We need an end-suction centrifugal pump with its own electric motor, for clean water. Farms, building services firms and wash plants keep asking us for one. The duty is at least 900 l/min at 12 m of head, and at least 24 m against a closed valve. The supply is three-phase at 50 Hz, 230 V on some sites and 400 V on others, with 4 kW available at the shaft. It has to hold 10 bar, and 15 on test. Plan on 4,000 a year.

It goes onto plinths and pipework that already exist. Suction is a level DN65 PN10/16 flange to EN 1092-2, with its centre 160 mm above the plinth. Discharge is a DN50 flange facing up, 340 mm above the plinth and centred 100 mm behind the suction face. Under the discharge there are four M12 anchors, 212 mm apart across and 70 mm along. The space is 650 mm long and 320 mm wide, and two people have to lift it in, so 65 kg at most. It stands outdoors or in wet rooms and gets hosed, so IP55. No finger may reach anything that turns or is live. Sites must be able to drain it before frost. A fitter must get at the wearing parts without undoing the pipes, and the bearings should last 15,000 hours.

We have our own machine shop with grinding, a press and sheet-metal shop, welding, a moulding shop for plastics, a winding room and a paint line. Iron and light-metal foundries, forgers, extruders and rubber moulders are all within reach, and standard machine and electrical parts come from the usual stockists.

**Design reasoning**

**What the site fixes**

The flanges, shaft height and anchors are given. What remains open is how to fit a pump and a 4 kW motor into 650 x 320 mm and 65 kg, and how to open it with the pipes in place. The load cases are 10 bar inside (15 on test), the motor's torque, 4000 W / (2π x 2900/60) = 13.2 N m with about 40 N m allowed at starting, and the impeller's thrust with the valve shut.

**One shaft instead of two**

A separate pump and motor on a baseplate would allow a stock motor. It also needs a second pair of bearings and a coupling, which bring the length to about 700 mm. A steel plate of 700 x 250 x 8 mm alone weighs 11 kg. Both limits would be broken. So the impeller sits on the motor's own extended shaft, and a bracket joins motor to pump. The unit is 526 mm long.

**Speed and impeller**

Head depends on tip speed. At 2,900 rpm an impeller of 152 mm runs at 23.1 m/s, and u²/2g = 27 m. A four-pole motor would be quieter, but needs twice the diameter, 304 mm; with the water passage around it the casing would pass 320 mm. Two poles it is.

The impeller is closed, with six vanes swept back to 20 degrees and an outlet 12 mm wide. At 900 l/min, after slip, the water leaves with about 10.7 m/s of swirl, so 23.1 x 10.7 / 9.81 = 25 m before losses. The duty needs half of that. It is brass, because the ring round its eye runs with 0.3 mm of play in the iron casing, and two iron faces could rust together there.

The casing is a volute whose passage grows to 37 mm across, then widens through a curved neck to the 50 mm outlet.

**Opening the pump, not the pipework**

A cover on the suction side would be simple to cast, but the suction pipe would have to come off. I put the opening at the back. The casing has a 224 mm bore, closed by a separate cover that the bracket clamps with six M10 screws. With these out, motor, cover and impeller draw back about 100 mm together. Two notches in the casing let a bar start the cover out of its bore.

The screws are unevenly spaced, since the discharge neck stands in the widest gap of 86 degrees. At 10 bar the cover is pushed with π/4 x 224² x 1 MPa = 39 kN, and the screws beside that gap take about 7.3 kN each, or 11 kN on test. Tightened to 40 N m they hold about 20 kN, so the joint stays shut. A 4 mm O-ring with 20 % squeeze seals it.

**Keeping water away from the motor**

Packing would drip all the time and need adjusting, so a bought mechanical seal for a 25 mm shaft closes the cover. A seal fails one day, and the motor is right behind it. A rubber slinger throws off drips, a notch lets them out at the bottom, and three 11 mm holes in the bracket's neck drain a larger leak. Lip seals guard both ends of the motor.

A low plug on the suction side empties the volute to within a few millimetres of its lowest point. The filling port's seat is 106 mm above the shaft, higher than the impeller's top at 76.

**Thrust and shaft**

With the valve shut, about 0.2 MPa acts on the eye's area less the shaft's: (5,240 – 490) x 0.2 = 950 N toward the suction. The springs of the seal and the rear bearing add about 80 and 120 N. The front bearing, a 6306, takes all this between solid shoulders on shaft and bracket. The rear 6206 floats against a wave washer. With about 300 N of radial load at the impeller, the 6306 sees about 2.06 kN, and (29.6/2.06)³ x 10⁶ / (60 x 2900) = 17,000 h.

The shaft is stainless steel 420, since it is wet at one end. Even under 500 N the impeller's eye moves less than 0.1 mm in its 0.15 mm of radial gap. But play in the cover's two registers can take 0.09 mm more, so these fits must be made closer.

**Getting the heat out**

The frame is die-cast aluminium A380: it conducts well, and thin fins can be cast on. Radial fins would lock in the die, so there are four banks of parallel fins, each along its own slide. The terminal box is cast with it. The stator is shrunk in with 0.2 mm of interference. At 130 °C aluminium outgrows steel by 10 x 10⁻⁶ x 110 x 165 = 0.18 mm, so at nominal size the grip just remains, but the bore's H7 tolerance can take another 0.04 mm. In use the frame is cooler than the core, which tightens it; whether by enough is still to be worked out.

A plastic fan under a cowl blows air along the fins. Six studs with three links give delta for 230 V or star for 400 V.

**How the pieces are made**

At 4,000 a year, casing, cover and bracket are sand-cast iron. They need draft, cores with an opening to stand in, and seats that can be turned in one or two chuckings. The impeller is sand cast round one core for all six passages. Frame, shield and lid repay dies; fan, cowl and rear foot repay moulds, with even walls and draft. Laminations are stamped, the rotor from the disc that the stator's bore leaves. The cage is cast into the rotor core. Shaft, plugs and impeller spacer are turned from bar, and the shaft's seats are ground.

Bearings, seals, circlips, keys, screws, terminal board, grommet and gland are bought.

**Order of assembly**

1. Wind the stator, shrink it into the frame, lead the wires through the grommet and connect the board.
2. Shrink the rotor core with its cage onto the shaft, grind and balance it, and press on the rear bearing.
3. Lock the front bearing in the bracket, press in the shaft, then fit its circlip and lip seal.
4. Pass the frame over the rotor, then fit shield, fan, cowl and rear foot.
5. Fit slinger, cover, seal, spacer, key, impeller and nut.
6. Push the unit into the casing and tighten crosswise. Fit plugs, gland, links and lid.

**Check against the brief**

- 900 l/min at 12 m: expected from the 25 m above; to be tested.
- 24 m at closed valve: 27 m calculated; to be tested.
- 230 and 400 V: met, by moving the three links.
- 4 kW: missed above the duty, with an estimated 4.1 kW at 1,000 l/min. The impeller must be turned down, as far as the 24 m at closed valve allow, and then tested.
- 10 and 15 bar: to be tested. The volute's outer wall is 11 mm or more. I estimate 73 MPa at the tongue at 10 bar, so 110 on test, in iron of 250 MPa. The bought shaft seal is rated for 16 bar; one of the same size for 12 bar would miss the test by 3.
- Flanges, heights and anchors: met, 160 and 340 mm high, 100 mm apart, with M12 slots at 212 x 70 mm.
- 650 x 320 mm: met, 526 x 276 over cowl and screw bosses.
- 65 kg: met, 55.7 kg.
- IP55: to be tested.
- Fingers: the grille's slots are 6 mm and the drain holes 11 mm, under a 12 mm test finger; the whole unit is to be probed.
- Draining: met, apart from a pool a few millimetres deep, which has room to freeze upward.
- Service with the pipes in place: met. The shaft's end clears the casing after 92 mm, and 526 + 92 = 618 mm fits the space.
- Bearings, 15,000 h: not shown yet. I calculate 17,000 h with the valve shut, but 5 % more load would miss the limit. The thrust needs a closer sum, and the grease's life one of its own.

Weak spots still open: the iron behind both flanges is highly stressed by the pipe bolts, so these get 60 N m at most, and the stress at that torque must be calculated. The seal must never run dry, so the buyer must be asked about a dry-running cut-out. The cage's casting alloy conducts less well than pure aluminium, which costs some slip; if 2,900 rpm can't be held at 4 kW, the alloy must change.

design.py (build123d, millimetres) builds the pieces and their assembly, and ends with product, the parts list, where each made piece names the folder of its shop programs. Its other words: bodies: what moves as one, the first standing still; joins: how the copies of a body hold; joints: a tree, each at 0 in the pose drawn; flexible: thin and springy; order: each copy with the way it comes from, and how far; show: about six seconds of the product at work; in_place: wound, tied or threaded where it sits; yearly: how many are made in a year; spec: the ratings, loads, sizes and flows of such a product; harnesses: wires and cables with their ends, holds and runs, cut to length; tolerances: datums, sizes and fits that matter, by piece. Part 1 of 2:

FILE: design.py
"""Close-coupled end-suction centrifugal pump, DN65 / DN50, with its 4 kW two-pole motor."""
import math

from build123d import *


# Round pieces are built about the shaft: Z runs from the outlet's axis to the fan, Y is up, X points away from the gland.
# Profiles are (radius, z) or (radius, z, blend). Tapped holes are (size, pitch, thread depth, drill depth).
AXIS_H = 160
DRAFT = 1.2

# Flanges, EN 1092-2 PN10/16, 20 thick: rim, raised face, bolt circle, bore
INLET_RIM, INLET_FACE, INLET_PCD, INLET_BORE = 185, 122, 145, 65
OUTLET_RIM, OUTLET_FACE, OUTLET_PCD, OUTLET_BORE = 165, 102, 125, 50
INLET_Z, OUTLET_Y, FLANGE_T, RAISED, FLANGE_HOLE, OUTLET_FLAT = -100, 180, 20, 3, 19, 77
INLET_BACK, OUTLET_BACK = INLET_Z + FLANGE_T, OUTLET_Y - FLANGE_T
INLET_NECK, INLET_BLEND = 88, 12  # the neck flares into the suction flange, as far as the washers of its bolts
OUTLET_HUB, OUTLET_HUB_X = [(0, 145), (28, 145), (41, OUTLET_BACK - 2.5, 10), (47, OUTLET_BACK), (0, OUTLET_BACK)], -3.5

# Casing, GJL-250
WALL, DRUM_R, CASING_Z = 8, 123, 50
COVER_BORE, COVER_BORE_Z, EYE_BORE, EYE_BORE_Z = 224, 30, 82, -35
BODY = [(0, INLET_Z), (INLET_FACE / 2, INLET_Z), (INLET_FACE / 2, INLET_Z + RAISED), (INLET_RIM / 2, INLET_Z + RAISED),
        (INLET_RIM / 2, INLET_BACK, 2), (INLET_NECK / 2, INLET_BACK, INLET_BLEND), (48, -52, 30), (50, -35, 10), (98, -18), (DRUM_R + 1, 0), (DRUM_R, CASING_Z), (0, CASING_Z)]
SHOULDER = [(97, -20), (97, 6), (DRUM_R + 17, 29), (DRUM_R + 17, -20)]  # where the volute is smaller than the drum
CHAMBER = [(0, INLET_Z), (INLET_BORE / 2, INLET_Z), (INLET_BORE / 2, -85), (37, -42), (38, -21.5), (86, -9.5, 7), (86, 16, 8), (99, 28), (109, 28.5), (109.5, CASING_Z), (0, CASING_Z)]
# The chamber opens into the spiral, more and more down its small side and then as far as the tongue, whose nose is round and curves into both walls
RELIEF, RELIEF_FROM, RELIEF_DROP = [(76, -10), (100, -7), (106, 2), (108, 32), (76, 32)], 121, 10.5
TONGUE = [(0, -24), (17, -24), (21, -15), (15, -5, 6), (20, 4), (14, 14), (0, 14)]
TONGUE_AXIS = Rot(0, 0, RELIEF_FROM) * Pos(96, 0, 8.5) * Rot(0, 117, 0)
# Water passage: degrees from the top, centre radius, half height, half width, and how far it lies off centre to thicken the outer and front wall
SPIRAL = [(-30, 92.5, 6, 12, 14), (0, 94.5, 7.5, 12.5, 12), (30, 96, 9, 13, 10), (60, 97.5, 10.5, 13.5, 7.5), (90, 99, 12, 14.5, 5), (120, 100.5, 13.5, 15, 3.5),
          (150, 102.5, 15, 15.5, 3), (180, 104.5, 16, 16.5, 3), (202, 106, 16.5, 17, 3), (225, 107.5, 17.5, 17.5, 3), (248, 109, 18, 18, 3), (270, 110, 18.5, 18.5, 3)]
# Its diffuser: X, Y, lean from upright, and the same three
NECK = [(-106.5, 32, 16, 18.5, 19.5, 3), (-92, 62, 36, 18.5, 20.5, 2.5), (-68, 89, 48, 19, 21.5, 1), (-43, 112, 48, 20.5, 22.5, 0), (-21, 134, 39, 22.5, 23.5, 0),
        (-6, 155, 22, 24, 24.5, 0), (0, 172, 0, 24.5, 24.5, 0)]
SET_BACK = 3  # the most that the passage lies behind the outlet's axis
PRY_R, PRY_W, PRY_DEPTH = 116, 20, 4  # a notch at top and bottom lets a bar lever cover and bracket out together
BOLT_R, BOLT_ANGLES, BOSS_R, BOLT_TAP = 127, (0, 47, 133, 180, 236, 304), 11, (10, 1.5, 17.5, 21)
FOOT_IN, FOOT_OUT, FOOT_L, FOOT_T = 83, 133, 100, 13.5
SLOT_SPAN, SLOT_PITCH, SLOT_W = 212, 70, 14  # EN 733 feet, for M12
LEG_TOP, LEG_T, WEB_T = (104, -50), 9, 7
LEG_SIDE = [(-150, 27), (-128, 17), (-50, 10)]  # Y, half length
STRUT = [(FOOT_IN + 4, -155), (FOOT_IN + 4, -147.5), (8, -116.5), (8, -124.5)]
STRUT_PLAN = [(FOOT_IN + 4, 46), (37, 18), (8, 12)]  # X, half length
PLUG_D, PLUG_PITCH, PLUG_DRILL, PLUG_SEAT = 13.16, 1.337, 11.8, 20  # ISO 228 G1/4
FILL_X, FILL_Y, FILL_BOSS_R, DRAIN_Y, DRAIN_Z = -97, 106, 15, -113, -26
FILL_TAP, DRAIN_TAP = (13, 34), (14, 20)  # thread depth, drill depth
PLUG_AF, PLUG_THREAD, PLUG_RELIEF, FILL_HEAD, DRAIN_HEAD, PLUG_RING = 16, 12, 2, 20, 8, 1.5
PLUG_SPIGOT, PLUG_CHAMFER = 0.8, 1.2  # a short spigot centres the copper ring under a round face as wide as the flats
ARROW, ARROW_HEIGHT = [(30, 75), (-9, 86), (-7, 73)], 2
GUSSET = [(38, -83), (47, -83), (56, -47), (73, -25), (73, -15), (38, -15)]  # Y, Z
NECK_WEB = [(-30, 100), (22, 100), (12, 113, 8), (12, 135), (-30, 135)]
GAUGE_Y, GAUGE_X = 151, -48.5

# Impeller. Its ring meets the casing's eye only when the cover's spigot has centred the casing
IMPELLER_R, EYE_R, EYE_PLAY, EYE_Z, HUB_FRONT, HUB_BACK, SHROUD_BACK, LEAD_IN = 76, 36, 0.3, -33, -17, 15, 11, 1
RING_R = (EYE_BORE - EYE_PLAY) / 2
IMPELLER = [(RING_R - LEAD_IN, EYE_Z), (RING_R, EYE_Z + LEAD_IN), (RING_R, -18.5), (IMPELLER_R, -9.5), (IMPELLER_R, SHROUD_BACK), (20, SHROUD_BACK), (20, HUB_BACK), (0, HUB_BACK), (0, EYE_Z)]
PASSAGE = [(0, EYE_Z - 3), (EYE_R, EYE_Z - 3), (EYE_R, -15.5, 8), (IMPELLER_R + 4, -4.3), (IMPELLER_R + 4, 7), (16.5, 6, 14), (16.5, HUB_FRONT - 2), (0, HUB_FRONT - 2)]
VANES, VANE_T, VANE_ARC = 6, 4, [(40, 0), (58, 46), (78, 85)]  # radius, degrees: swept back, 20 degrees at both ends
HUB_BORE, KEY_W, KEY_L, KEY_SHAFT, KEY_HUB = 20, 6, 25, 3.5, 2.8  # DIN 6885
SPACER_D, SPACER_T = 39, 3  # spreads the nut's pull (60 N m) from the shaft's shoulder over the brass hub, and backs the seal
SEAL_Z = HUB_BACK + SPACER_T

# Cover and seals
FLANGE_Z, COVER_RIM_R, COVER_EAR_R, COVER_SPIGOT_Z, REGISTER_R, REGISTER_PLAY = 54, 121, 9.5, 32, 104, 0.03
ORING_BORE, ORING_CORD, ORING_Z, GROOVE_W, GROOVE_DEPTH = 216, 4, 42, 5.4, 3.2
SEAL_D, SEAT_D, SEAT_Z, SEAT_END, COVER_HOLE, COVER_END = 25, 40, 48, 58, 30, 63  # EN 12756 seal for a 25 shaft
CERAMIC_D, BELLOWS_D, BELLOWS_L = 36, 30, 22
COVER_FRONT = [(COVER_HOLE / 2, SEAT_Z), (25, SEAT_Z, 2), (31, 15, 4), (79, 15, 5), (96, COVER_SPIGOT_Z, 3)]
COVER_BACK = [(REGISTER_R - 3, 48), (REGISTER_R - 3.5, 40, 4), (93, 39, 6), (75.5, 22.5, 8), (37.5, 24, 8), (30.5, COVER_END, 3), (COVER_HOLE / 2, COVER_END)]
SLINGER_Z, SLINGER_BORE, SLINGER_D, SLINGER_T = 66, 23.5, 48, 3

# Bracket and bearings: a 6306 takes the impeller's thrust, and a 6206 floats at the fan
FLANGE_BACK, LUG_Z, FRAME_Z, FRAME_END, FRAME_R, SPIGOT_L, SPIGOT_PLAY = 65, 102, 112, 358, 87, 5, 0.01
BEARING_D, FRONT_OD, FRONT_W, FRONT_BEARING_Z, REAR_OD, REAR_W, REAR_BEARING_Z = 30, 72, 19, 85, 62, 16, 346
LIP_OD, LIP_W, LIP_TRACK, HUB_Z, WAVE_H = 47, 7, 29.9, 73, 2.8  # the bearings pass over the lips' tracks without touching
CLIP_GROOVE, CLIP_SLOT, CLIP_T = 75, 2.65, 2.5  # DIN 472
CLIP_Z, FRONT_LIP_END, WEB_HOLE = FRONT_BEARING_Z + FRONT_W, HUB_Z + LIP_W + 0.5, 42
BEARING_SEAT = [(FRONT_OD / 2 + 0.7, FRAME_Z), (FRONT_OD / 2, FRAME_Z - 1.5), (FRONT_OD / 2, FRONT_BEARING_Z), (32, FRONT_BEARING_Z), (32, FRONT_BEARING_Z - 1.5), (WEB_HOLE / 2, FRONT_BEARING_Z - 1.5)]
LIP_SEAT = [(LIP_OD / 2 + 0.5, HUB_Z), (LIP_OD / 2, HUB_Z + 1.2), (LIP_OD / 2, FRONT_LIP_END), (WEB_HOLE / 2, FRONT_LIP_END)]
DRAIN_W, BOLT_LAND, WEEP_D, WEEP_Z, WEEP_ANGLES = 14, 26, 11, 87, (-15, 0, 15)
BRACKET_CUP = [(0, CASING_Z), (REGISTER_R - 7, CASING_Z), (REGISTER_R - 8, 58.5, 3), (84, 59, 6), (73.5, 70, 10), (72, LUG_Z + 4, 4), (43.5, LUG_Z + 4, 4), (42.5, 80, 6), (31, HUB_Z), (0, HUB_Z)]
BRACKET_NECK = [(88, FLANGE_BACK - 0.5, 4), (80, 74, 6), (80, LUG_Z - 3, 3), (FRAME_R, LUG_Z, 2)]
TIE_U, TIE_V, TIE_TAP, LUG_W, LUG_L = 84, 47.25, (6, 1, 17, 19), 15, 23  # four screws at each end of the frame, a quarter turn apart

# Motor frame
FRONT_BORE, STATOR_D, REAR_BORE, STATOR_FIT = 164, 165, 166, 0.2  # the stator is shrunk in against a shoulder, and stays tight up to 130 C
FINS, FIN_PITCH, FIN_TIP, FIN_DROP, FIN_T, FIN_DRAFT, FIN_Z = 13, 10.5, 97, 7, 2, 1.5, 120
LAST_FIN, PAD_Z, PAD_D = FINS // 2 * FIN_PITCH, (138, 202), 6
BOX_Z, BOX_L, BOX_W, BOX_WALL, BOX_LIP, BOX_LEDGE, BOX_CROWN, BOX_ARCH = 200, 160, 136, 5, 2, 126, 144, 215
POST_INSET, POST_R, FLUTE, LID_TAP, NOTCH, EAR_T = 5, 4.1, 6.5, (4, 0.7, 10, 13), 10, 3  # a post for the lid's screw stands in each corner
GLAND_Z, GLAND_Y, GLAND_D, GLAND_PITCH, GLAND_THREAD, GLAND_SEAT = 235, 94, 25, 1.5, 8, 32  # EN 60423 M25 x 1.5
BOARD_Z, STUD_PITCH, BOARD_T, EARTH_AT, WINDOW_Z, WINDOW_D, M5_TAP = 205, 23, 12, (55, -22), 150, 25, (5, 0.8, 10, 12)
EARTH_Y = FIN_TIP - 0.5  # the earth screw's post is faced and kept free of paint
FOOT_Z, FOOT_PAD, FOOT_SCREW = 324.5, 98, 7.5
POCKET_D, LUG_POCKET, PAD_POCKET = 4, 18, 12  # cored into the lugs and the foot's pad

# Motor core
CORE_Z, CORE_L, STATOR_BORE, AIR_GAP, ROTOR_SEAT, ROTOR_FIT = 180, 110, 88, 0.4, 37, 0.05
FRAME_BORE = [(REAR_BORE / 2 + 0.5, FRAME_END), (REAR_BORE / 2, FRAME_END - 0.5), (REAR_BORE / 2, CORE_Z + CORE_L + 2), (STATOR_D / 2, CORE_Z + CORE_L),
              (STATOR_D / 2, CORE_Z), (FRONT_BORE / 2, CORE_Z), (FRONT_BORE / 2, FRAME_Z + 0.5), (FRONT_BORE / 2 + 0.5, FRAME_Z)]
SLOTS, SLOT = 24, [(45.5, 3.2), (60.5, 5.2)]  # radius, half width
BARS, BAR, SKEW = 20, [(29.5, 1.8), (43, 3.7)], 360 / SLOTS
COIL_IN, COIL_OUT, COIL_GAP, COIL_L = 45, 72, 5, 36
CAGE_IN, CAGE_OUT, CAGE_L, WAFTERS, WAFTER_H, CAGE_PIP = 21, 43.2, 28, 5, 10, 5  # each end ring has blades that stir the air, and pips for balance washers

# Rear end
SHIELD_T, SHIELD_END, COWL_SCREW_R = 8, 376, 103
FAN_Z, FAN_HUB, FAN_R, FAN_T, FAN_PLAY, BLADES = 379, 30, 80, 3, 0.2, 9
FAN_BORE, FAN_SEAT = 19.85, 18  # pressed on over its key; the seat has no draft
SHAFT_NOSE, SHAFT_END, NUT_D, NUT_PITCH, NUT_RELIEF = -42, 414, 16, 2, 4
# Diameter, start, width: two DIN 471 clips, the thread's relief (inside the hub, so that the thread centres the washer), the shoulder's relief
SHAFT_GROOVES = [(28.6, FRONT_BEARING_Z - 1.6, 1.6), (19, FAN_Z + FAN_HUB + FAN_PLAY, 1.3), (13, HUB_FRONT, NUT_RELIEF), (19.4, SEAL_Z - 1.3, 1.3)]
COWL_Z, COWL_END, COWL_T, COWL_CROWN, COWL_CORNER, COWL_BEND = 352, 426, 2.5, 105, (96, 65), 6
GRILLE_RADII, GRILLE_SLOT, SPOKES, WELL_FLOOR = range(18, 73, 9), 6, 8, FRAME_END + SHIELD_T + 3

# Lid, plate and rear foot
GASKET_T, GASKET_GAP, GASKET_HOLE, STOP_CORNER = 3, 2, 4.2, 6
LID_T, LID_GAP, BEAD_V = 3, 0.4, 51
PLATE_L, PLATE_W, PLATE_R, PLATE_T, PLATE_Y, PLATE_HOLE, PIP_U, PIP_D = 78, 62, 2, 0.5, 140.5, 4.5, 35, 4
LID_Y, LID_INSET = BOX_LEDGE + GASKET_GAP, BOX_LIP + LID_GAP
REAR_FOOT_SOLE, REAR_FOOT_TOP, REAR_FOOT_L, REAR_FOOT_H, REAR_FOOT_T, REAR_FOOT_ROOF, REAR_FOOT_FLARE = 59, 33, 23, AXIS_H - FOOT_PAD, 3, 4, 2
M4_CLEAR, M5_CLEAR, M6_CLEAR, M10_CLEAR = 4.5, 5.5, 6.6, 11
M5_LOCK, M6_LOCK = 1.2, 1.6  # DIN 127 washers, pressed flat

# Wiring
TERMINALS, LINES = ["U1", "V1", "W1", "W2", "U2", "V2"], ["L1", "L2", "L3"]  # IEC 60034-8: the row at the gland, then the far row; links across the rows give delta
PHASE_AMPS, LEAD_D, BUNDLE_D, GROMMET_GRIP, FORK_H = 8.3, 3.1, 9.5, -3, 6  # six leads in one sleeve, and heights along it from the top of the frame
CABLE_D, CABLE_START, CABLE_GRIP, SHEATH_END = 10, 33, 20, -GLAND_THREAD - 5  # the fitter's cable, and places along the gland from its seat
COLLAR_H, STUD_H, LINK_T, M5_WASHER, M5_NUT, M5_THIN_NUT = 3, 18, 1, 1, 4.7, 2.5
CRIMP_T, CRIMP_REACH, CRIMP_AXIS = 0.8, 17.8, 2  # ring terminal: its thickness, and how far from the stud and how high the wire leaves it
LEAD_ANGLE, SUPPLY_ANGLE, EARTH_ANGLE = 125, -90, 55  # the ways that the rings point, each 9 or more from those of another phase
LINK_H = COLLAR_H + CRIMP_T + M5_LOCK + M5_THIN_NUT  # a lower nut keeps the stator's lead tight while the fitter opens the upper one for link and supply
SUPPLY_H = LINK_H + LINK_T

DECK = Plane((0, 0, BOX_Z), x_dir=(0, 0, 1), z_dir=(0, 1, 0))  # level, through the axis, under the middle of the box
UPRIGHT, FLIP = Rot(-90, 0, 0), Rot(180, 0, 0)
FILL_PORT = Pos(FILL_X, FILL_Y, 0) * UPRIGHT
DRAIN_PORT = Pos(0, DRAIN_Y, DRAIN_Z) * FLIP
UNDERSIDE = Pos(0, -FOOT_PAD, FOOT_Z) * UPRIGHT * FLIP
GLAND_PORT = Pos(-BOX_W / 2, GLAND_Y, GLAND_Z) * Rot(0, -90, 0)
WINDOW = DECK.location * Pos(WINDOW_Z - BOX_Z, 0, FRAME_R)
EARTH_SEAT = DECK.location * Pos(*EARTH_AT, EARTH_Y)
WEEPS = [Rot(0, 0, a) * Pos(0, -BRACKET_NECK[1][0], WEEP_Z) * UPRIGHT * FLIP for a in WEEP_ANGLES]


def polar(radius, degrees):
    return radius * math.cos(math.radians(degrees)), radius * math.sin(math.radians(degrees))


BOLTS = [polar(BOLT_R, a) for a in BOLT_ANGLES]
TIES = [(TIE_U, TIE_V), (-TIE_V, TIE_U), (-TIE_U, -TIE_V), (TIE_V, -TIE_U)]
COWL_SCREWS = [polar(COWL_SCREW_R, a) for a in range(45, 360, 90)]
CORNERS = [(i * (BOX_L / 2 - POST_INSET), j * (BOX_W / 2 - POST_INSET)) for i in (-1, 1) for j in (-1, 1)]
BOARD_SCREWS = [(BOARD_Z - BOX_Z + i * STUD_PITCH / 2, 0) for i in (-1, 1)]
LUG_HOLES = [Pos(*at, FRAME_END) for at in TIES] + [Pos(*at, FRAME_Z) * FLIP for at in TIES]
POST_HOLES = [DECK.location * Pos(*at, FIN_TIP) for at in (*BOARD_SCREWS, EARTH_AT)]
PAD_HOLES = [UNDERSIDE * Pos(i * FOOT_SCREW, 0) for i in (-1, 1)]
LID_HOLES = [DECK.location * Pos(*at, BOX_LEDGE) for at in CORNERS]
STUDS = [(i * STUD_PITCH, j * STUD_PITCH / 2) for j in (-1, 1) for i in (-1, 0, 1)]
KEY_Z = [HUB_BACK - 0.5 - KEY_L / 2, FAN_Z + FAN_HUB / 2]
SHIELD_Z, WAVE_Z = REAR_BEARING_Z - LEAD_IN - 0.5, REAR_BEARING_Z + REAR_W
REAR_LIP_END = WAVE_Z + WAVE_H + LIP_W + 1.2
SHIELD_BORES = [(REAR_OD, WAVE_Z + WAVE_H), (LIP_OD, REAR_LIP_END), (BEARING_D + 3, SHIELD_END)]  # diameter, end


def outline(points):
    """A polygon; a third number rounds its corner."""
    with BuildSketch() as flat:
        Polygon(*[p[:2] for p in points], align=None)
        for u, v, *blend in points:
            if blend:
                fillet(flat.vertices().sort_by_distance((u, v, 0))[0], blend[0])
    return flat.sketch


def turned(profile, arc=360):
    with BuildPart() as body:
        with BuildSketch(Plane.XZ):
            add(outline(profile))
        revolve(axis=Axis.Z, revolution_arc=arc)
    return body.part


def ring(bore, outside, z0, z1):
    return turned([(bore / 2, z0), (outside / 2, z0), (outside / 2, z1), (bore / 2, z1)])


def tapped(size, pitch, thread, drill):
    """The room of a blind tapped hole, from z = 0 down."""
    core = (size - pitch) / 2
    return turned([(0, 0), (size / 2, 0), (size / 2, -thread), (core, -thread), (core, -drill), (0, -drill - 0.36 * core)])


def cored(d, depth):
    """The room of a die's pin, from z = 0 down."""
    return turned([(0, 1), (d / 2, 1), (d / 2 - depth / 25, -depth), (0, -depth)])


def both_sides(rows):
    """The closed outline of (place, half width) rows."""
    return [(u, -v) for u, v in rows] + [(u, v) for u, v in reversed(rows)]


def volute(outside):
    """The spiral and its diffuser, their skin or their water: two lofts that meet at the bottom."""
    rows = [(polar(r, 90 - a), polar(1, -a), *sizes) for a, r, *sizes in SPIRAL] + [((x, y), polar(1, 90 - lean), *sizes) for x, y, lean, *sizes in NECK]
    sections = []
    for at, way, h, w, off in rows:
        oval = Wire([Edge.make_ellipse(w + WALL, h + WALL)]) if outside else Pos(min(off, SET_BACK), off) * Wire([Edge.make_ellipse(w, h)])
        sections.append(Plane((*at, 0), x_dir=(0, 0, 1), z_dir=(*way, 0)) * oval)
    bottom = [a for a, *_ in SPIRAL].index(180)
    return [Solid.make_loft(sections[:bottom + 1]), Solid.make_loft(sections[bottom:])]


def bosses(angles):
    with BuildSketch() as flat:
        for angle in angles:
            with Locations(Rot(0, 0, angle)):
                add(outline([(102, -BOSS_R - 4), (BOLT_R + BOSS_R, 1 - BOSS_R, BOSS_R - 1.5), (BOLT_R + BOSS_R, BOSS_R - 1, BOSS_R - 1.5), (102, BOSS_R + 4)]))
    return flat.sketch


def drawn(section, reach, taper, trim=None, seen=Plane.XZ):
    """A wall drafted both ways from the casing's parting, trimmed to an outline on the plane seen."""
    with BuildPart() as wall:
        with BuildSketch():
            add(outline(section))
        extrude(amount=reach, both=True, taper=taper)
        if trim:
            with BuildSketch(seen):
                add(outline(trim))
            extrude(amount=200, both=True, mode=Mode.INTERSECT)
    return wall.part


def foot_plan():
    """With an open slot for an anchor bolt at each end."""
    half, x, r = FOOT_L / 2, SLOT_SPAN / 2, SLOT_W / 2
    root = SLOT_PITCH / 2 - r
    end = [(FOOT_OUT - 3.5, half, 4), (x + r + 0.5, half, 1), (x + r, root, r - 0.1), (x - r, root, r - 0.1), (x - r - 0.5, half, 1), (FOOT_IN + 1.5, half, 4)]
    return [(FOOT_OUT, 0), *end, (FOOT_IN, 0), *[(u, -v, blend) for u, v, blend in reversed(end)]]


def casing_leg():
    top = FOOT_T - AXIS_H
    with BuildPart() as leg:
        add(drawn([(FOOT_IN - 5, -AXIS_H - 5), (FOOT_OUT + 5, -AXIS_H - 5), (FOOT_OUT + 5, top), (FOOT_IN - 5, top)], FOOT_L / 2 + 1, DRAFT, foot_plan()))
        split(bisect_by=Plane.XZ.offset(AXIS_H), keep=Keep.BOTTOM)
        add(drawn([(FOOT_OUT - 0.3, top - 3), LEG_TOP, (LEG_TOP[0] - LEG_T, LEG_TOP[1]), (FOOT_OUT - LEG_T, top - 3)], 28, 3, both_sides(LEG_SIDE), Plane.YZ))
        add(drawn(STRUT, 47, DRAFT, both_sides(STRUT_PLAN)))
        add(drawn([(12, -122), (FOOT_IN, top - 3), (FOOT_OUT - 5, top - 3), (LEG_TOP[0] - 3, LEG_TOP[1] - 4), (60, -85)], WEB_T / 2, 0))
    return leg.part


def bolt_bosses(angles):
    with BuildPart() as part:
        with BuildSketch():
            add(bosses(angles))
        extrude(amount=CASING_Z, taper=DRAFT)
    return part.part


def outlet_flange(top, rise=0):
    # Its back, and by rise its top, is drafted from the parting
    rim = OUTLET_RIM / 2 + 1
    with BuildPart() as flange:
        with BuildSketch(Plane.YZ):
            add(outline([(OUTLET_BACK, -rim), (top, -rim), (top + rise, 0), (top, rim), (OUTLET_BACK, rim), (OUTLET_BACK - 1.6, 0)]))
        extrude(amount=rim, both=True)
        add(ring(0, OUTLET_RIM, 0, 2 * top).moved(UPRIGHT), mode=Mode.INTERSECT)
        with BuildSketch(Plane.XZ):  # a flat on the gland's side
            add(outline([(-rim, -rim), (1.8 - OUTLET_FLAT, -rim), (-OUTLET_FLAT, 0), (1.8 - OUTLET_FLAT, rim), (-rim, rim)]))
        extrude(amount=2 * top, both=True, mode=Mode.SUBTRACT)
    return flange.part


def casing_outside():
    fill_end = FILL_X - FILL_BOSS_R
    with BuildPart() as body:
        add([turned(BODY), bolt_bosses(BOLT_ANGLES[1:2])])
        add(turned(SHOULDER, BOLT_ANGLES[2]), mode=Mode.SUBTRACT)
        with BuildPart():  # arrow for the direction of rotation
            with BuildSketch():
                add(outline(ARROW))
            extrude(amount=-30)
            add(turned(BODY).moved(Pos(0, 0, -ARROW_HEIGHT)), mode=Mode.INTERSECT)
        with BuildSketch(Plane.YZ):  # gusset on the inlet neck
            add(outline(GUSSET))
        extrude(amount=3, both=True)
        with BuildSketch(Plane.XY.offset(DRAIN_Z)):  # drain boss
            add(outline([(-11, DRAIN_Y - 11, 6), (11, DRAIN_Y - 11, 6), (12, DRAIN_Y + 22, 3), (-12, DRAIN_Y + 22, 3)]))
        extrude(amount=20, taper=-5)
        with BuildSketch(Plane.YZ.offset(GAUGE_X)):  # blind gauge boss
            with Locations((GAUGE_Y, 0)):
                Circle(4)
        extrude(amount=12, taper=-10)
        add([outlet_flange(OUTLET_Y - RAISED), ring(0, OUTLET_FACE, OUTLET_Y - RAISED, OUTLET_Y).moved(UPRIGHT), turned(OUTLET_HUB).moved(Pos(OUTLET_HUB_X, 0) * UPRIGHT)])
        fill_boss = drawn([(fill_end - 1, 45), (-50, 80), (-50, FILL_Y + 2), (fill_end - 1, FILL_Y + 2)], FILL_BOSS_R + 1, 2,
                          [(-51, -FILL_BOSS_R), (-51, FILL_BOSS_R), (fill_end, FILL_BOSS_R, FILL_BOSS_R - 1), (fill_end, -FILL_BOSS_R, FILL_BOSS_R - 1)])
        leg = casing_leg()
        add([bolt_bosses(BOLT_ANGLES[:1] + BOLT_ANGLES[2:]), fill_boss, drawn(NECK_WEB, 6, 3), leg, leg.mirror(Plane.YZ)])
        add(volute(outside=True))
        with BuildSketch(Plane.XY.offset(CASING_Z - PRY_DEPTH)):
            with PolarLocations(PRY_R + PRY_W / 2, 2, 90):
                RectangleRounded(PRY_W, PRY_W, 3)
        extrude(amount=PRY_DEPTH, taper=-5, mode=Mode.SUBTRACT)
    return body.part


def casing_room():
    with BuildPart() as room:
        add([turned(CHAMBER), *volute(outside=False), turned(RELIEF, 270 - RELIEF_FROM).rotate(Axis.Z, RELIEF_FROM), turned(TONGUE).moved(TONGUE_AXIS)])
        add(turned([(r - RELIEF_DROP - 1, z) for r, z in RELIEF], 190).moved(Pos(0, -RELIEF_DROP) * Rot(0, 0, 260)))
    return room.part


def casing_cuts():
    """Seats, holes and ports."""
    bore, eye, mouth = COVER_BORE / 2, EYE_BORE / 2, CHAMBER[4][1]
    with BuildPart() as cuts:
        add(turned([(0, EYE_BORE_Z), (eye, EYE_BORE_Z), (eye, mouth - 1), (eye + 1.5, mouth + 1.5), (eye + 1.5, COVER_BORE_Z), (bore, COVER_BORE_Z), (bore, CASING_Z - 3), (bore + 1, CASING_Z), (0, CASING_Z)]))
        with Locations([(*at, CASING_Z) for at in BOLTS]):
            add(tapped(*BOLT_TAP))
        with PolarLocations(INLET_PCD / 2, 4, 45):
            add(ring(0, FLANGE_HOLE, INLET_Z, INLET_BACK + 2))
        with Locations(UPRIGHT):
            add(ring(0, OUTLET_BORE, NECK[-1][1] - 3, OUTLET_Y))
            with PolarLocations(OUTLET_PCD / 2, 4, 45):
                add(ring(0, FLANGE_HOLE, OUTLET_BACK - 4, OUTLET_Y))
        for port, depths in ((FILL_PORT, FILL_TAP), (DRAIN_PORT, DRAIN_TAP)):
            with Locations(port):
                add([ring(0, PLUG_SEAT, 0, 4), tapped(PLUG_D, PLUG_D - PLUG_DRILL, *depths)])
    return cuts.part


def make_casing():
    with BuildPart() as casing:
        add(casing_outside())
        add(casing_room(), mode=Mode.SUBTRACT)
        add(casing_cuts(), mode=Mode.SUBTRACT)
    return casing.part


def plug(head):
    r, flats, start = PLUG_D / 2, PLUG_AF / 2, -PLUG_SPIGOT - PLUG_RELIEF
    with BuildPart() as part:
        with BuildSketch():
            RegularPolygon(flats, 6, major_radius=False)
        extrude(amount=head)
        add(turned([(0, 0), (flats, 0), (flats + 2, PLUG_CHAMFER), (flats + 2, head - PLUG_CHAMFER), (flats, head), (0, head)]), mode=Mode.INTERSECT)
        add(turned([(0, 0), (r, 0), (r, -PLUG_SPIGOT), (r - 1, -PLUG_SPIGOT), (r - 1, start), (r, start), (r, 1 - PLUG_THREAD), (r - 1, -PLUG_THREAD), (0, -PLUG_THREAD)]))
    return part.part


def make_fill_plug():
    return plug(FILL_HEAD)


def make_drain_plug():
    return plug(DRAIN_HEAD)


def keyway():
    with BuildSketch() as flat:
        Rectangle(HUB_BORE / 2 + KEY_HUB, KEY_W, align=(Align.MIN, Align.CENTER))
    return flat.sketch


def impeller_passages():
    with BuildPart() as water:
        add(turned(PASSAGE))
        with BuildSketch(Plane.XY.offset(-20)):
            with PolarLocations(0, VANES):
                SlotArc(Edge.make_three_point_arc(*[polar(*p) for p in VANE_ARC]), VANE_T)
        extrude(amount=30, mode=Mode.SUBTRACT)
    return water.part


def make_impeller():
    with BuildPart() as impeller:
        add(turned(IMPELLER))
        add(impeller_passages(), mode=Mode.SUBTRACT)
        add(ring(0, 36, HUB_FRONT - 3, HUB_FRONT), mode=Mode.SUBTRACT)  # seat of the washer
        add(turned([(0, HUB_FRONT), (HUB_BORE / 2, HUB_FRONT), (HUB_BORE / 2, HUB_BACK - LEAD_IN), (HUB_BORE / 2 + LEAD_IN, HUB_BACK), (0, HUB_BACK)]), mode=Mode.SUBTRACT)
        extrude(keyway(), amount=-HUB_FRONT, both=True, mode=Mode.SUBTRACT)
    return impeller.part


def make_spacer():
    return ring(HUB_BORE, SPACER_D, 0, SPACER_T)


def cover_ears():
    """They fill the gap between the bosses of casing and bracket."""
    with BuildSketch() as flat:
        with Locations([Rot(0, 0, a) * Pos(BOLT_R - 2, 0) for a in BOLT_ANGLES]):
            SlotCenterToCenter(4, 2 * COVER_EAR_R)
    return flat.sketch


def make_cover():
    spigot = (COVER_BORE - REGISTER_PLAY) / 2
    with BuildPart() as cover:
        add(turned(COVER_FRONT + [(spigot - 1, COVER_SPIGOT_Z), (spigot, COVER_SPIGOT_Z + 1), (spigot, CASING_Z), (COVER_RIM_R, CASING_Z), (COVER_RIM_R, FLANGE_Z),
                                  (REGISTER_R + 0.5, FLANGE_Z), (REGISTER_R, FLANGE_Z - 0.5), (REGISTER_R, COVER_BACK[0][1])] + COVER_BACK))
        with BuildSketch(Plane.XY.offset(CASING_Z)):
            add(cover_ears())
        extrude(amount=FLANGE_Z - CASING_Z)
        with Locations(BOLTS):
            add(ring(0, M10_CLEAR, CASING_Z, FLANGE_Z), mode=Mode.SUBTRACT)
        add(ring(COVER_BORE - 2 * GROOVE_DEPTH, COVER_BORE, ORING_Z - GROOVE_W / 2, ORING_Z + GROOVE_W / 2), mode=Mode.SUBTRACT)
        add(turned([(0, SEAT_Z), (SEAT_D / 2 + 0.6, SEAT_Z), (SEAT_D / 2, SEAT_Z + 1.5), (SEAT_D / 2, SEAT_END), (0, SEAT_END)]), mode=Mode.SUBTRACT)
    return cover.part


def lugs(reach):
    """Four ears for the frame's screws."""
    with BuildSketch() as flat:
        with PolarLocations(0, 4):
            add(outline([(55, TIE_V - LUG_W / 2), (reach, TIE_V - LUG_W / 2, 3), (reach, TIE_V + LUG_W / 2, 3), (55, TIE_V + LUG_W / 2)]))
    return flat.sketch


def bracket_outside():
    register, spigot = REGISTER_R - REGISTER_PLAY / 2, (FRONT_BORE - SPIGOT_PLAY) / 2
    with BuildPart() as bracket:
        add(turned([(0, CASING_Z), (register - 0.5, CASING_Z), (register, CASING_Z + 0.5), (register, FLANGE_Z), (DRUM_R, FLANGE_Z), (DRUM_R - 0.3, FLANGE_BACK - 0.5, 3), *BRACKET_NECK,
                    (FRAME_R, FRAME_Z), (spigot, FRAME_Z), (spigot, FRAME_Z + SPIGOT_L - 0.5), (spigot - 0.5, FRAME_Z + SPIGOT_L), (76, FRAME_Z + SPIGOT_L), (75, FRAME_Z, 2), (0, FRAME_Z)]))
        with BuildSketch(Plane.XY.offset(FLANGE_Z)):
            add(bosses(BOLT_ANGLES))
        extrude(amount=FLANGE_BACK - FLANGE_Z + 1.6, taper=DRAFT)
        with BuildSketch(Plane.XY.offset(LUG_Z)):
            add(lugs(TIE_U + 7))
        extrude(amount=FRAME_Z - LUG_Z)
        add(turned(BRACKET_CUP), mode=Mode.SUBTRACT)
    return bracket.part


def make_bracket():
    with BuildPart() as bracket:
        add(bracket_outside())
        add(turned([(0, FRAME_Z), *BEARING_SEAT, *reversed(LIP_SEAT), (0, HUB_Z)]), mode=Mode.SUBTRACT)
        add(ring(0, CLIP_GROOVE, CLIP_Z, CLIP_Z + CLIP_SLOT), mode=Mode.SUBTRACT)
        with Locations(BOLTS):
            add(ring(0, M10_CLEAR, FLANGE_Z, FLANGE_BACK), mode=Mode.SUBTRACT)
        add(ring(2 * BOLT_R - BOLT_LAND, 3 * BOLT_R, FLANGE_BACK, FLANGE_BACK + 2), mode=Mode.SUBTRACT)  # the bosses are faced for the screw heads
        with Locations(TIES):
            add(ring(0, M6_CLEAR, LUG_Z, FRAME_Z), mode=Mode.SUBTRACT)
        with Locations((0, -REGISTER_R, FLANGE_Z)):  # drips from the seal leave here
            Box(DRAIN_W, 44, 8, mode=Mode.SUBTRACT)
        with Locations(WEEPS):  # and all that a failed seal lets through, here
            add(ring(0, WEEP_D, -10, 1), mode=Mode.SUBTRACT)
    return bracket.part


def shaft_profile():
    hub, seal, track, journal, core = HUB_BORE / 2 - 0.01, SEAL_D / 2, LIP_TRACK / 2, BEARING_D / 2 + 0.005, (ROTOR_SEAT + ROTOR_FIT) / 2
    nose, step, clip, core_end = HUB_FRONT + NUT_RELIEF, SLINGER_Z + SLINGER_T, SHAFT_GROOVES[0][1], CORE_Z + CORE_L
    front = [(NUT_D / 2 - 1.5, SHAFT_NOSE), (NUT_D / 2, SHAFT_NOSE + 1.5), (NUT_D / 2, nose), (hub - LEAD_IN, nose), (hub, nose + 2), (hub, SEAL_Z), (seal - 0.7, SEAL_Z), (seal, SEAL_Z + 2),
             (seal, step), (track - 1.3, step), (track, step + 3), (track, clip), (journal, clip + 1), (journal, CLIP_Z), (19.5, CLIP_Z), (19.5, CORE_Z)]
    rear = [(hub - 0.5, SHAFT_END), (hub, SHAFT_END - 0.5), (hub, FAN_Z), (track - 1.3, FAN_Z), (track, FAN_Z - 3), (track, WAVE_Z + 1), (journal, WAVE_Z), (journal, REAR_BEARING_Z), (18, REAR_BEARING_Z),
            (18, core_end + 2), (core, core_end), (core, CORE_Z)]
    return front, rear


def make_shaft():
    front, rear = shaft_profile()
    with BuildPart() as shaft:
        add(turned([(0, SHAFT_NOSE), *front, *reversed(rear), (0, SHAFT_END)]))
        for d, z, width in SHAFT_GROOVES:
            add(ring(d, 40, z, z + width), mode=Mode.SUBTRACT)
        with BuildSketch(Plane.YZ.offset(HUB_BORE / 2 - KEY_SHAFT)):
            with Locations([(0, z) for z in KEY_Z]):
                SlotOverall(KEY_L, KEY_W, rotation=90)
        extrude(amount=KEY_W, mode=Mode.SUBTRACT)
    return shaft.part


def slots(rows, count):
    (r0, w0), (r1, w1) = rows
    with BuildSketch() as flat:
        with PolarLocations(0, count):
            add(outline([(r0, -w0, 0.8 * w0), (r1, -w1, 0.7 * w1), (r1, w1, 0.7 * w1), (r0, w0, 0.8 * w0)]))
    return flat.sketch


def make_stator_core():
    with BuildPart() as core:
        with BuildSketch(Plane.XY.offset(CORE_Z)):
            Circle((STATOR_D + STATOR_FIT) / 2)
            Circle(STATOR_BORE / 2, mode=Mode.SUBTRACT)
            add(slots(SLOT, SLOTS), mode=Mode.SUBTRACT)
            with PolarLocations(STATOR_BORE / 2, SLOTS):  # mouths, for the wire
                Rectangle(5, 2.6, mode=Mode.SUBTRACT)
        extrude(amount=CORE_L)
    return core.part


def make_winding():
    """Three phases with their slot liners and wedges, as the room that they fill."""
    with BuildPart() as winding:
        with BuildSketch(Plane.XY.offset(CORE_Z - COIL_GAP - 10)):
            add(slots(SLOT, SLOTS))
        extrude(amount=CORE_L + 2 * COIL_GAP + 20)
        for z in (CORE_Z - COIL_GAP - COIL_L, CORE_Z + CORE_L + COIL_GAP):
            add(turned([(COIL_IN, z, 6), (COIL_OUT, z, 10), (COIL_OUT, z + COIL_L, 10), (COIL_IN, z + COIL_L, 6)]))
    return winding.part


def rotor_bars():
    """Skewed by one slot of the stator."""
    return [Solid.extrude_linear_with_rotation(Pos(0, 0, CORE_Z) * slot, (0, 0, CORE_Z), (0, 0, CORE_L), SKEW) for slot in slots(BAR, BARS).faces()]


def make_rotor_core():
    with BuildPart() as core:
        add(ring(ROTOR_SEAT, STATOR_BORE - 2 * AIR_GAP, CORE_Z, CORE_Z + CORE_L))
        add(rotor_bars(), mode=Mode.SUBTRACT)
    return core.part


def end_rings():
    middle = (CAGE_IN + CAGE_OUT) / 2
    with BuildPart() as end:
        add(turned([(CAGE_IN, 0), (CAGE_OUT, 0), (CAGE_OUT - 1, CAGE_L, 1.5), (CAGE_IN + 1.5, CAGE_L, 1.5)]))
        with BuildSketch(Plane.XY.offset(CAGE_L)):
            with PolarLocations(middle, WAFTERS):
                SlotOverall(16, 4.5)
            with PolarLocations(middle, WAFTERS, 180 / WAFTERS):
                Circle(CAGE_PIP / 2)
        extrude(amount=WAFTER_H, taper=3)
    return [Pos(0, 0, CORE_Z) * FLIP * end.part, Pos(0, 0, CORE_Z + CORE_L) * end.part]


def make_rotor_cage():
    with BuildPart() as cage:
        add(rotor_bars() + end_rings())
    return cage.part


def fin_bank():
    """The fins of one side, pointing along +X."""
    with BuildPart() as bank:
        for k in range(FINS):
            v = (k - FINS // 2) * FIN_PITCH
            root, tip = math.sqrt((FRAME_R - 2) ** 2 - v * v), FIN_TIP - FIN_DROP * (v / LAST_FIN) ** 2
            for u, thick, start, end in ((root, FIN_T + 2 * (tip - root) * math.tan(math.radians(FIN_DRAFT)), FIN_Z - 5, FRAME_END - 1), (tip, FIN_T, FIN_Z, FRAME_END - 3)):
                with BuildSketch(Plane.YZ.offset(u)):
                    with Locations((v, (start + end) / 2)):
                        Rectangle(thick, end - start)
            loft(ruled=True)
    return bank.part


def arch(crown):
    """All that lies under the arched top of the box, with its crown at that height."""
    with BuildPart() as under:
        with BuildSketch(Plane.YZ):
            with Locations((0, crown - BOX_ARCH)):
                Circle(BOX_ARCH)
        extrude(amount=BOX_L, both=True)
    return under.part


def sealed_area(corner):
    """The lid's outline, with its corners cut off."""
    with BuildSketch() as flat:
        Rectangle(BOX_L - 2 * LID_INSET, BOX_W - 2 * LID_INSET)
        chamfer(flat.vertices(), corner)
    return flat.sketch


def terminal_box():
    with BuildPart() as box:
        with BuildSketch(Plane.XY.offset(BOX_CROWN)):
            Rectangle(BOX_L, BOX_W)
            with GridLocations(BOX_L, BOX_W, 2, 2):
                Rectangle(2 * FLUTE + 1, 2 * FLUTE + 1, mode=Mode.SUBTRACT)
        extrude(amount=LAST_FIN - BOX_CROWN, taper=-0.6)
        add(arch(BOX_CROWN), mode=Mode.INTERSECT)
        with BuildSketch(Plane.XY.offset(BOX_LEDGE)):  # the lid lies within a lip, which is open at the corners
            Rectangle(BOX_L - 2 * BOX_LIP, BOX_W - 2 * BOX_LIP)
            with GridLocations(BOX_L, BOX_W, 2, 2):
                Rectangle(2 * NOTCH - 2, 2 * NOTCH - 2)
        extrude(amount=BOX_CROWN - BOX_LEDGE, taper=-1, mode=Mode.SUBTRACT)
        with BuildSketch(Plane.XY.offset(BOX_LEDGE)):
            Rectangle(BOX_L - 2 * BOX_WALL, BOX_W - 2 * BOX_WALL)
        extrude(amount=LAST_FIN + 3 - BOX_LEDGE, taper=0.8, mode=Mode.SUBTRACT)
        with BuildSketch(Plane.XY.offset(GLAND_Y + GLAND_SEAT / 2)):  # a pad takes the gland's whole thread
            with Locations((GLAND_Z - BOX_Z, GLAND_THREAD - BOX_W / 2)):
                Rectangle(GLAND_SEAT, BOX_WALL, align=(Align.CENTER, Align.MAX))
        extrude(amount=LAST_FIN - GLAND_Y - GLAND_SEAT / 2, taper=-0.8)
        with Locations(CORNERS):
            add(turned([(0, LAST_FIN), (POST_R + 0.65, LAST_FIN), (POST_R, BOX_LEDGE), (0, BOX_LEDGE)]))
        with BuildSketch(Plane.XY.offset(BOX_LEDGE)):  # the lid lands on the posts' outer halves, which set the gasket's squeeze and, left bare, earth it
            with Locations(CORNERS):
                Circle(POST_R)
                Circle(M4_CLEAR / 2, mode=Mode.SUBTRACT)
            add(sealed_area(STOP_CORNER), mode=Mode.SUBTRACT)
        extrude(amount=GASKET_GAP)
    return box.part


def frame_bosses():
    with BuildPart() as part:
        with BuildSketch([Plane.YZ.rotated((0, 0, a)).offset(TIE_U + 7) for a in range(0, 360, 90)]):  # lugs between two fins
            with Locations((TIE_V, FRAME_Z + LUG_L / 2 - 1), (TIE_V, FRAME_END - LUG_L / 2 + 1)):
                Rectangle(LUG_W - 2, LUG_L)
        extrude(amount=-24, taper=-2)
        with BuildSketch([Plane.YZ.rotated((0, 0, a)).offset(FIN_TIP + 0.3) for a in (0, 180)]):  # ejector pads
            with Locations([(0, z) for z in PAD_Z]):
                Circle(PAD_D / 2)
        extrude(amount=-13, taper=-2)
        with BuildSketch(DECK.offset(FIN_TIP)):  # posts of terminal board and earth screw
            with Locations(*BOARD_SCREWS, EARTH_AT):
                Circle(5)
        extrude(amount=-16, taper=-2)
        with BuildSketch(Plane.XZ.offset(FOOT_PAD)):  # pad of the rear foot
            with Locations((0, FOOT_Z)):
                RectangleRounded(2 * FOOT_SCREW + 10, 10, 3)
        extrude(amount=-16, taper=-2)
    return part.part


def lug_pockets():
    ends = Pos(TIE_U - 8, TIE_V, FRAME_END), Pos(TIE_U - 8, TIE_V, FRAME_Z) * FLIP
    return [Rot(0, 0, a) * end * cored(POCKET_D, LUG_POCKET) for a in range(0, 360, 90) for end in ends]


def frame_outside(stock=0):
    with BuildPart() as frame:
        with PolarLocations(0, 4):
            add(fin_bank())
        with BuildSketch(DECK.offset(LAST_FIN + 2)):  # no fins in the box
            Rectangle(BOX_L - BOX_WALL, BOX_W - BOX_WALL)
        extrude(amount=FIN_TIP, mode=Mode.SUBTRACT)
        add([ring(0, 2 * FRAME_R, FRAME_Z - 2, FRAME_END + 2), terminal_box().moved(DECK.location), frame_bosses()])
        add(ring(0, 4 * FRAME_R, FRAME_Z - stock, FRAME_END + stock), mode=Mode.INTERSECT)
        add(cored(WINDOW_D, 10).moved(WINDOW), mode=Mode.SUBTRACT)  # for the leads
        add([*lug_pockets(), cored(POCKET_D, PAD_POCKET).moved(UNDERSIDE)], mode=Mode.SUBTRACT)
    return frame.part


def make_frame():
    with BuildPart() as cuts:
        add([turned([(0, FRAME_END), *FRAME_BORE, (0, FRAME_Z)]), ring(0, 14, 0, 2).moved(EARTH_SEAT)])
        for places, thread in ((LUG_HOLES, TIE_TAP), (LID_HOLES, LID_TAP), (POST_HOLES + PAD_HOLES, M5_TAP)):
            with Locations(places):
                add(tapped(*thread))
        with Locations(GLAND_PORT):
            add([ring(0, GLAND_SEAT, 0, 2), ring(0, GLAND_D, -GLAND_THREAD - 1, 0)])
    with BuildPart() as frame:
        add(frame_outside())
        add(cuts.part, mode=Mode.SUBTRACT)
    return frame.part


def shield_outside():
    spigot = (REAR_BORE - SPIGOT_PLAY) / 2
    with BuildPart() as shield:
        add(turned([(0, SHIELD_Z), (36, SHIELD_Z), (36.7, FRAME_END + 5, 2), (77, FRAME_END + 3, 2), (78, FRAME_END - SPIGOT_L), (spigot - 0.5, FRAME_END - SPIGOT_L),
                    (spigot, FRAME_END - SPIGOT_L + 0.5), (spigot, FRAME_END), (FRAME_R, FRAME_END), (FRAME_R - 0.3, FRAME_END + SHIELD_T - 1, 2), (29.5, FRAME_END + 9.5, 2), (29, SHIELD_END, 1), (0, SHIELD_END)]))
        with BuildSketch(Plane.XY.offset(FRAME_END)):
            add(lugs(TIE_U + 7))
            with PolarLocations(COWL_SCREW_R - 14, 4, 45):  # ears for the cowl
                SlotCenterToCenter(28, 12)
            Circle(FRAME_R - 5, mode=Mode.SUBTRACT)
        extrude(amount=SHIELD_T, taper=2)
    return shield.part


def shield_bore():
    """The seats of bearing and lip seal, each with a lead-in."""
    starts = [SHIELD_Z] + [end for _, end in SHIELD_BORES]
    return [p for (d, end), start in zip(SHIELD_BORES, starts) for p in ((d / 2 + 0.5, start), (d / 2, start + 1.2), (d / 2, end))]


def make_shield():
    with BuildPart() as shield:
        add(shield_outside())
        add(turned([(0, SHIELD_Z), *shield_bore(), (0, SHIELD_END)]), mode=Mode.SUBTRACT)
        for places, d in ((TIES, M6_CLEAR), (COWL_SCREWS, M5_TAP[0])):
            with Locations(places):
                add(ring(0, d, FRAME_END, FRAME_END + SHIELD_T), mode=Mode.SUBTRACT)
    return shield.part

def make_fan():
    with BuildPart() as blade:
        for z, tip, thick in ((FAN_Z + 1, FAN_R - 1, 2.4), (FAN_Z + FAN_HUB, FAN_R - 7, 1.6)):
            with BuildSketch(Plane.XY.offset(z)):
                Polygon(*both_sides([(12, thick / 2), (tip, thick / 2)]), align=None)
        loft(ruled=True)
    with BuildPart() as fan:
        add(turned([(0, FAN_Z), (FAN_R, FAN_Z), (FAN_R, FAN_Z + FAN_T), (14, FAN_Z + FAN_T, 1.5), (13.5, FAN_Z + FAN_HUB), (0, FAN_Z + FAN_HUB)]))
        with PolarLocations(0, BLADES, 180 / BLADES):
            add(blade.part)
        with Locations((10, 0)):  # wall round the keyway
            add(turned([(0, FAN_Z + 1), (7, FAN_Z + 1), (6.5, FAN_Z + FAN_HUB), (0, FAN_Z + FAN_HUB)]))
        with BuildSketch(Plane.XY.offset(KEY_Z[1])):
            add(keyway())
        extrude(amount=FAN_HUB / 2, both=True, taper=-0.5, mode=Mode.SUBTRACT)
        mouth, seat = FAN_BORE / 2 + 0.3, FAN_BORE / 2
        add(turned([(0, FAN_Z), (mouth, FAN_Z), (seat, KEY_Z[1] - FAN_SEAT / 2), (seat, KEY_Z[1] + FAN_SEAT / 2), (mouth, FAN_Z + FAN_HUB), (0, FAN_Z + FAN_HUB)]), mode=Mode.SUBTRACT)
    return fan.part


def cowl_skin(inset):
    """Four crowned sides and four flat corners; inset gives the room inside."""
    u, v = COWL_CORNER[0] - inset, COWL_CORNER[1] - 0.4 * inset
    with BuildPart() as skin:
        with BuildSketch(Plane.XY.offset(COWL_Z)) as flat:
            with BuildLine():
                side = [ThreePointArc((u, -v), (COWL_CROWN - inset, 0), (u, v)), Line((u, v), (v, u))]
                add([edge.rotate(Axis.Z, a) for edge in side for a in (90, 180, 270)])
            make_face()
            fillet(flat.vertices(), COWL_BEND - inset)
        extrude(amount=COWL_END - COWL_Z - inset, taper=1)
        fillet(skin.faces().sort_by(Axis.Z)[-1].edges(), 4 - inset)
    return skin.part


def cowl_room():
    seat = FRAME_END + SHIELD_T
    with BuildPart() as room:
        add(cowl_skin(COWL_T))
        with BuildSketch(Plane.XY.offset(seat)):  # screw wells, tied to the corners
            with PolarLocations(COWL_SCREW_R + 5, 4, 45):
                SlotCenterToCenter(10, 15)
        extrude(amount=COWL_END - seat, taper=-1, mode=Mode.SUBTRACT)
    return room.part


def make_cowl():
    with BuildPart() as cowl:
        add(cowl_skin(0))
        add(cowl_room(), mode=Mode.SUBTRACT)
        with Locations(COWL_SCREWS):
            add(turned([(0, FRAME_END), (M5_CLEAR / 2, FRAME_END), (M5_CLEAR / 2, WELL_FLOOR), (5.2, WELL_FLOOR), (5.9, COWL_END), (0, COWL_END)]), mode=Mode.SUBTRACT)
        with BuildSketch(Plane.XY.offset(COWL_END - 6)):  # notches at the mouths of the wells
            with PolarLocations(COWL_SCREW_R + 8, 4, 45):
                Rectangle(16, 10)
        extrude(amount=6, taper=-3, mode=Mode.SUBTRACT)
        with BuildSketch(Plane.XY.offset(COWL_END - COWL_T)):
            for r in reversed(GRILLE_RADII):
                Circle(r + GRILLE_SLOT / 2)
                Circle(r - GRILLE_SLOT / 2, mode=Mode.SUBTRACT)
            with PolarLocations(FAN_R / 2, SPOKES):
                Rectangle(FAN_R, 3.5, mode=Mode.SUBTRACT)
        extrude(amount=COWL_T, mode=Mode.SUBTRACT)
    return cowl.part


def lid_opening():
    """The room within the lid's rim, clear of the corner notches."""
    inset = BOX_WALL + 0.5
    u, v, corner = BOX_L / 2 - inset, BOX_W / 2 - inset, NOTCH + LID_T - inset
    quarter = [(u, v - corner, 2), (u - corner, v - corner, 5), (u - corner, v, 2)]
    half = quarter + [(-a, b, r) for a, b, r in reversed(quarter)]
    return outline(half + [(-a, -b, r) for a, b, r in half])


def lid_room():
    with BuildPart() as room:
        with BuildSketch(Plane.XY.offset(LID_Y)):
            add(lid_opening())
        extrude(amount=BOX_CROWN - LID_Y)
        draft(room.faces() - room.faces().filter_by(Axis.Z), Plane.XY.offset(LID_Y), 3)
        add(arch(BOX_CROWN - LID_T), mode=Mode.INTERSECT)
        fillet(room.faces().sort_by(Axis.Z)[-1].edges(), 1)
        with BuildSketch(Plane.XY.offset(PLATE_Y - LID_T + 0.5)):  # floor of the plate's recess
            RectangleRounded(PLATE_L + 5, PLATE_W + 5, 4)
        extrude(amount=5, taper=-30, mode=Mode.SUBTRACT)
    return room.part


def make_lid():
    with BuildPart() as lid:
        with BuildSketch(Plane.XY.offset(LID_Y)):
            RectangleRounded(BOX_L - 2 * LID_INSET, BOX_W - 2 * LID_INSET, 2)
        extrude(amount=BOX_CROWN - LID_Y + 1, taper=1.5)
        add(arch(BOX_CROWN), mode=Mode.INTERSECT)
        add(lid_room(), mode=Mode.SUBTRACT)
        with BuildSketch(Plane.XY.offset(LID_Y + EAR_T)):  # the screws sit in corner notches
            with GridLocations(BOX_L, BOX_W, 2, 2):
                RectangleRounded(2 * NOTCH, 2 * NOTCH, 5)
        extrude(amount=10, taper=-3, mode=Mode.SUBTRACT)
        with BuildSketch(Plane.XY.offset(PLATE_Y)):  # recess and pips for the rating plate
            RectangleRounded(PLATE_L + 2, PLATE_W + 2, 2)
            with GridLocations(2 * PIP_U, 0, 2, 1):
                Circle(PIP_D / 2, mode=Mode.SUBTRACT)
        extrude(amount=5, taper=-5, mode=Mode.SUBTRACT)
        with BuildSketch(Plane.YZ):  # a groove along each side
            with Locations([(i * BEAD_V, BOX_CROWN - BEAD_V ** 2 / (2 * BOX_ARCH) - 0.8) for i in (-1, 1)]):
                add(outline([(-0.4, 0), (0.4, 0), (1.2, 2), (-1.2, 2)]))
        extrude(amount=BOX_L, both=True, mode=Mode.SUBTRACT)
        with Locations(CORNERS):
            add(ring(0, 2 * POST_R, LID_Y, LID_Y + EAR_T))
            add(ring(0, M4_CLEAR, LID_Y, LID_Y + EAR_T), mode=Mode.SUBTRACT)
    return lid.part


def make_gasket():
    with BuildPart() as gasket:
        with BuildSketch():
            add(sealed_area(STOP_CORNER + 0.5))
            add(lid_opening(), mode=Mode.SUBTRACT)
            with Locations(CORNERS):  # it passes inside the screws
                Circle(GASKET_HOLE / 2, mode=Mode.SUBTRACT)
        extrude(amount=GASKET_T)
    return gasket.part


def make_plate():
    with BuildPart() as plate:
        with BuildSketch():
            RectangleRounded(PLATE_L, PLATE_W, PLATE_R)
            with GridLocations(2 * PIP_U, 0, 2, 1):
                Circle(PLATE_HOLE / 2, mode=Mode.SUBTRACT)
        extrude(amount=PLATE_T)
    return plate.part


def make_slinger():
    return ring(SLINGER_BORE, SLINGER_D, 0, SLINGER_T)  # stretched onto the shaft


def make_rear_foot():
    """Two cells, with the sole on Y = 0."""
    height, wall, rib = REAR_FOOT_H, REAR_FOOT_T, REAR_FOOT_T / 2
    half = lambda y: REAR_FOOT_SOLE / 2 - (REAR_FOOT_SOLE - REAR_FOOT_TOP) / 2 * y / height
    roof, flare = height - REAR_FOOT_ROOF, height * math.tan(math.radians(REAR_FOOT_FLARE))
    with BuildPart() as foot:
        with BuildSketch():
            add(outline([(-half(0), 0, 2), (half(0), 0, 2), (half(height), height, 1), (-half(height), height, 1)]))
        extrude(amount=REAR_FOOT_L, both=True, taper=0.5)
        with BuildSketch():
            add([outline([(i * rib, wall, 1), (i * (half(wall) - wall), wall, 1), (i * (half(roof) - wall), roof, 1), (i * rib, roof, 1)]) for i in (-1, 1)])
        extrude(amount=REAR_FOOT_L, both=True, taper=-0.5, mode=Mode.SUBTRACT)
        with BuildSketch(Plane.YZ):
            add(outline(both_sides([(0, REAR_FOOT_L / 2), (REAR_FOOT_H, REAR_FOOT_L / 2 + flare)])))
        extrude(amount=REAR_FOOT_SOLE, both=True, mode=Mode.INTERSECT)
        with Locations([Pos(i * FOOT_SCREW, 0, 0) * UPRIGHT for i in (-1, 1)]):  # for the screws in the roof, and for their hexagon key in the sole
            add(ring(0, M5_CLEAR, 0, REAR_FOOT_H), mode=Mode.SUBTRACT)
    return foot.part


# Bought parts

def hexagon(flats, height, bore=0):
    with BuildPart() as part:
        with BuildSketch():
            RegularPolygon(flats / 2, 6, major_radius=False)
        extrude(amount=height)
        add(turned([(bore / 2, 0), (0.6 * flats, 0), (0.6 * flats, height - 0.06 * flats), (flats / 2, height), (bore / 2, height)]), mode=Mode.INTERSECT)
    return part.part


def hex_screw(d, length, flats, head):
    with BuildPart() as screw:
        add([hexagon(flats, head), ring(0, d, -length, 0)])
    return screw.part
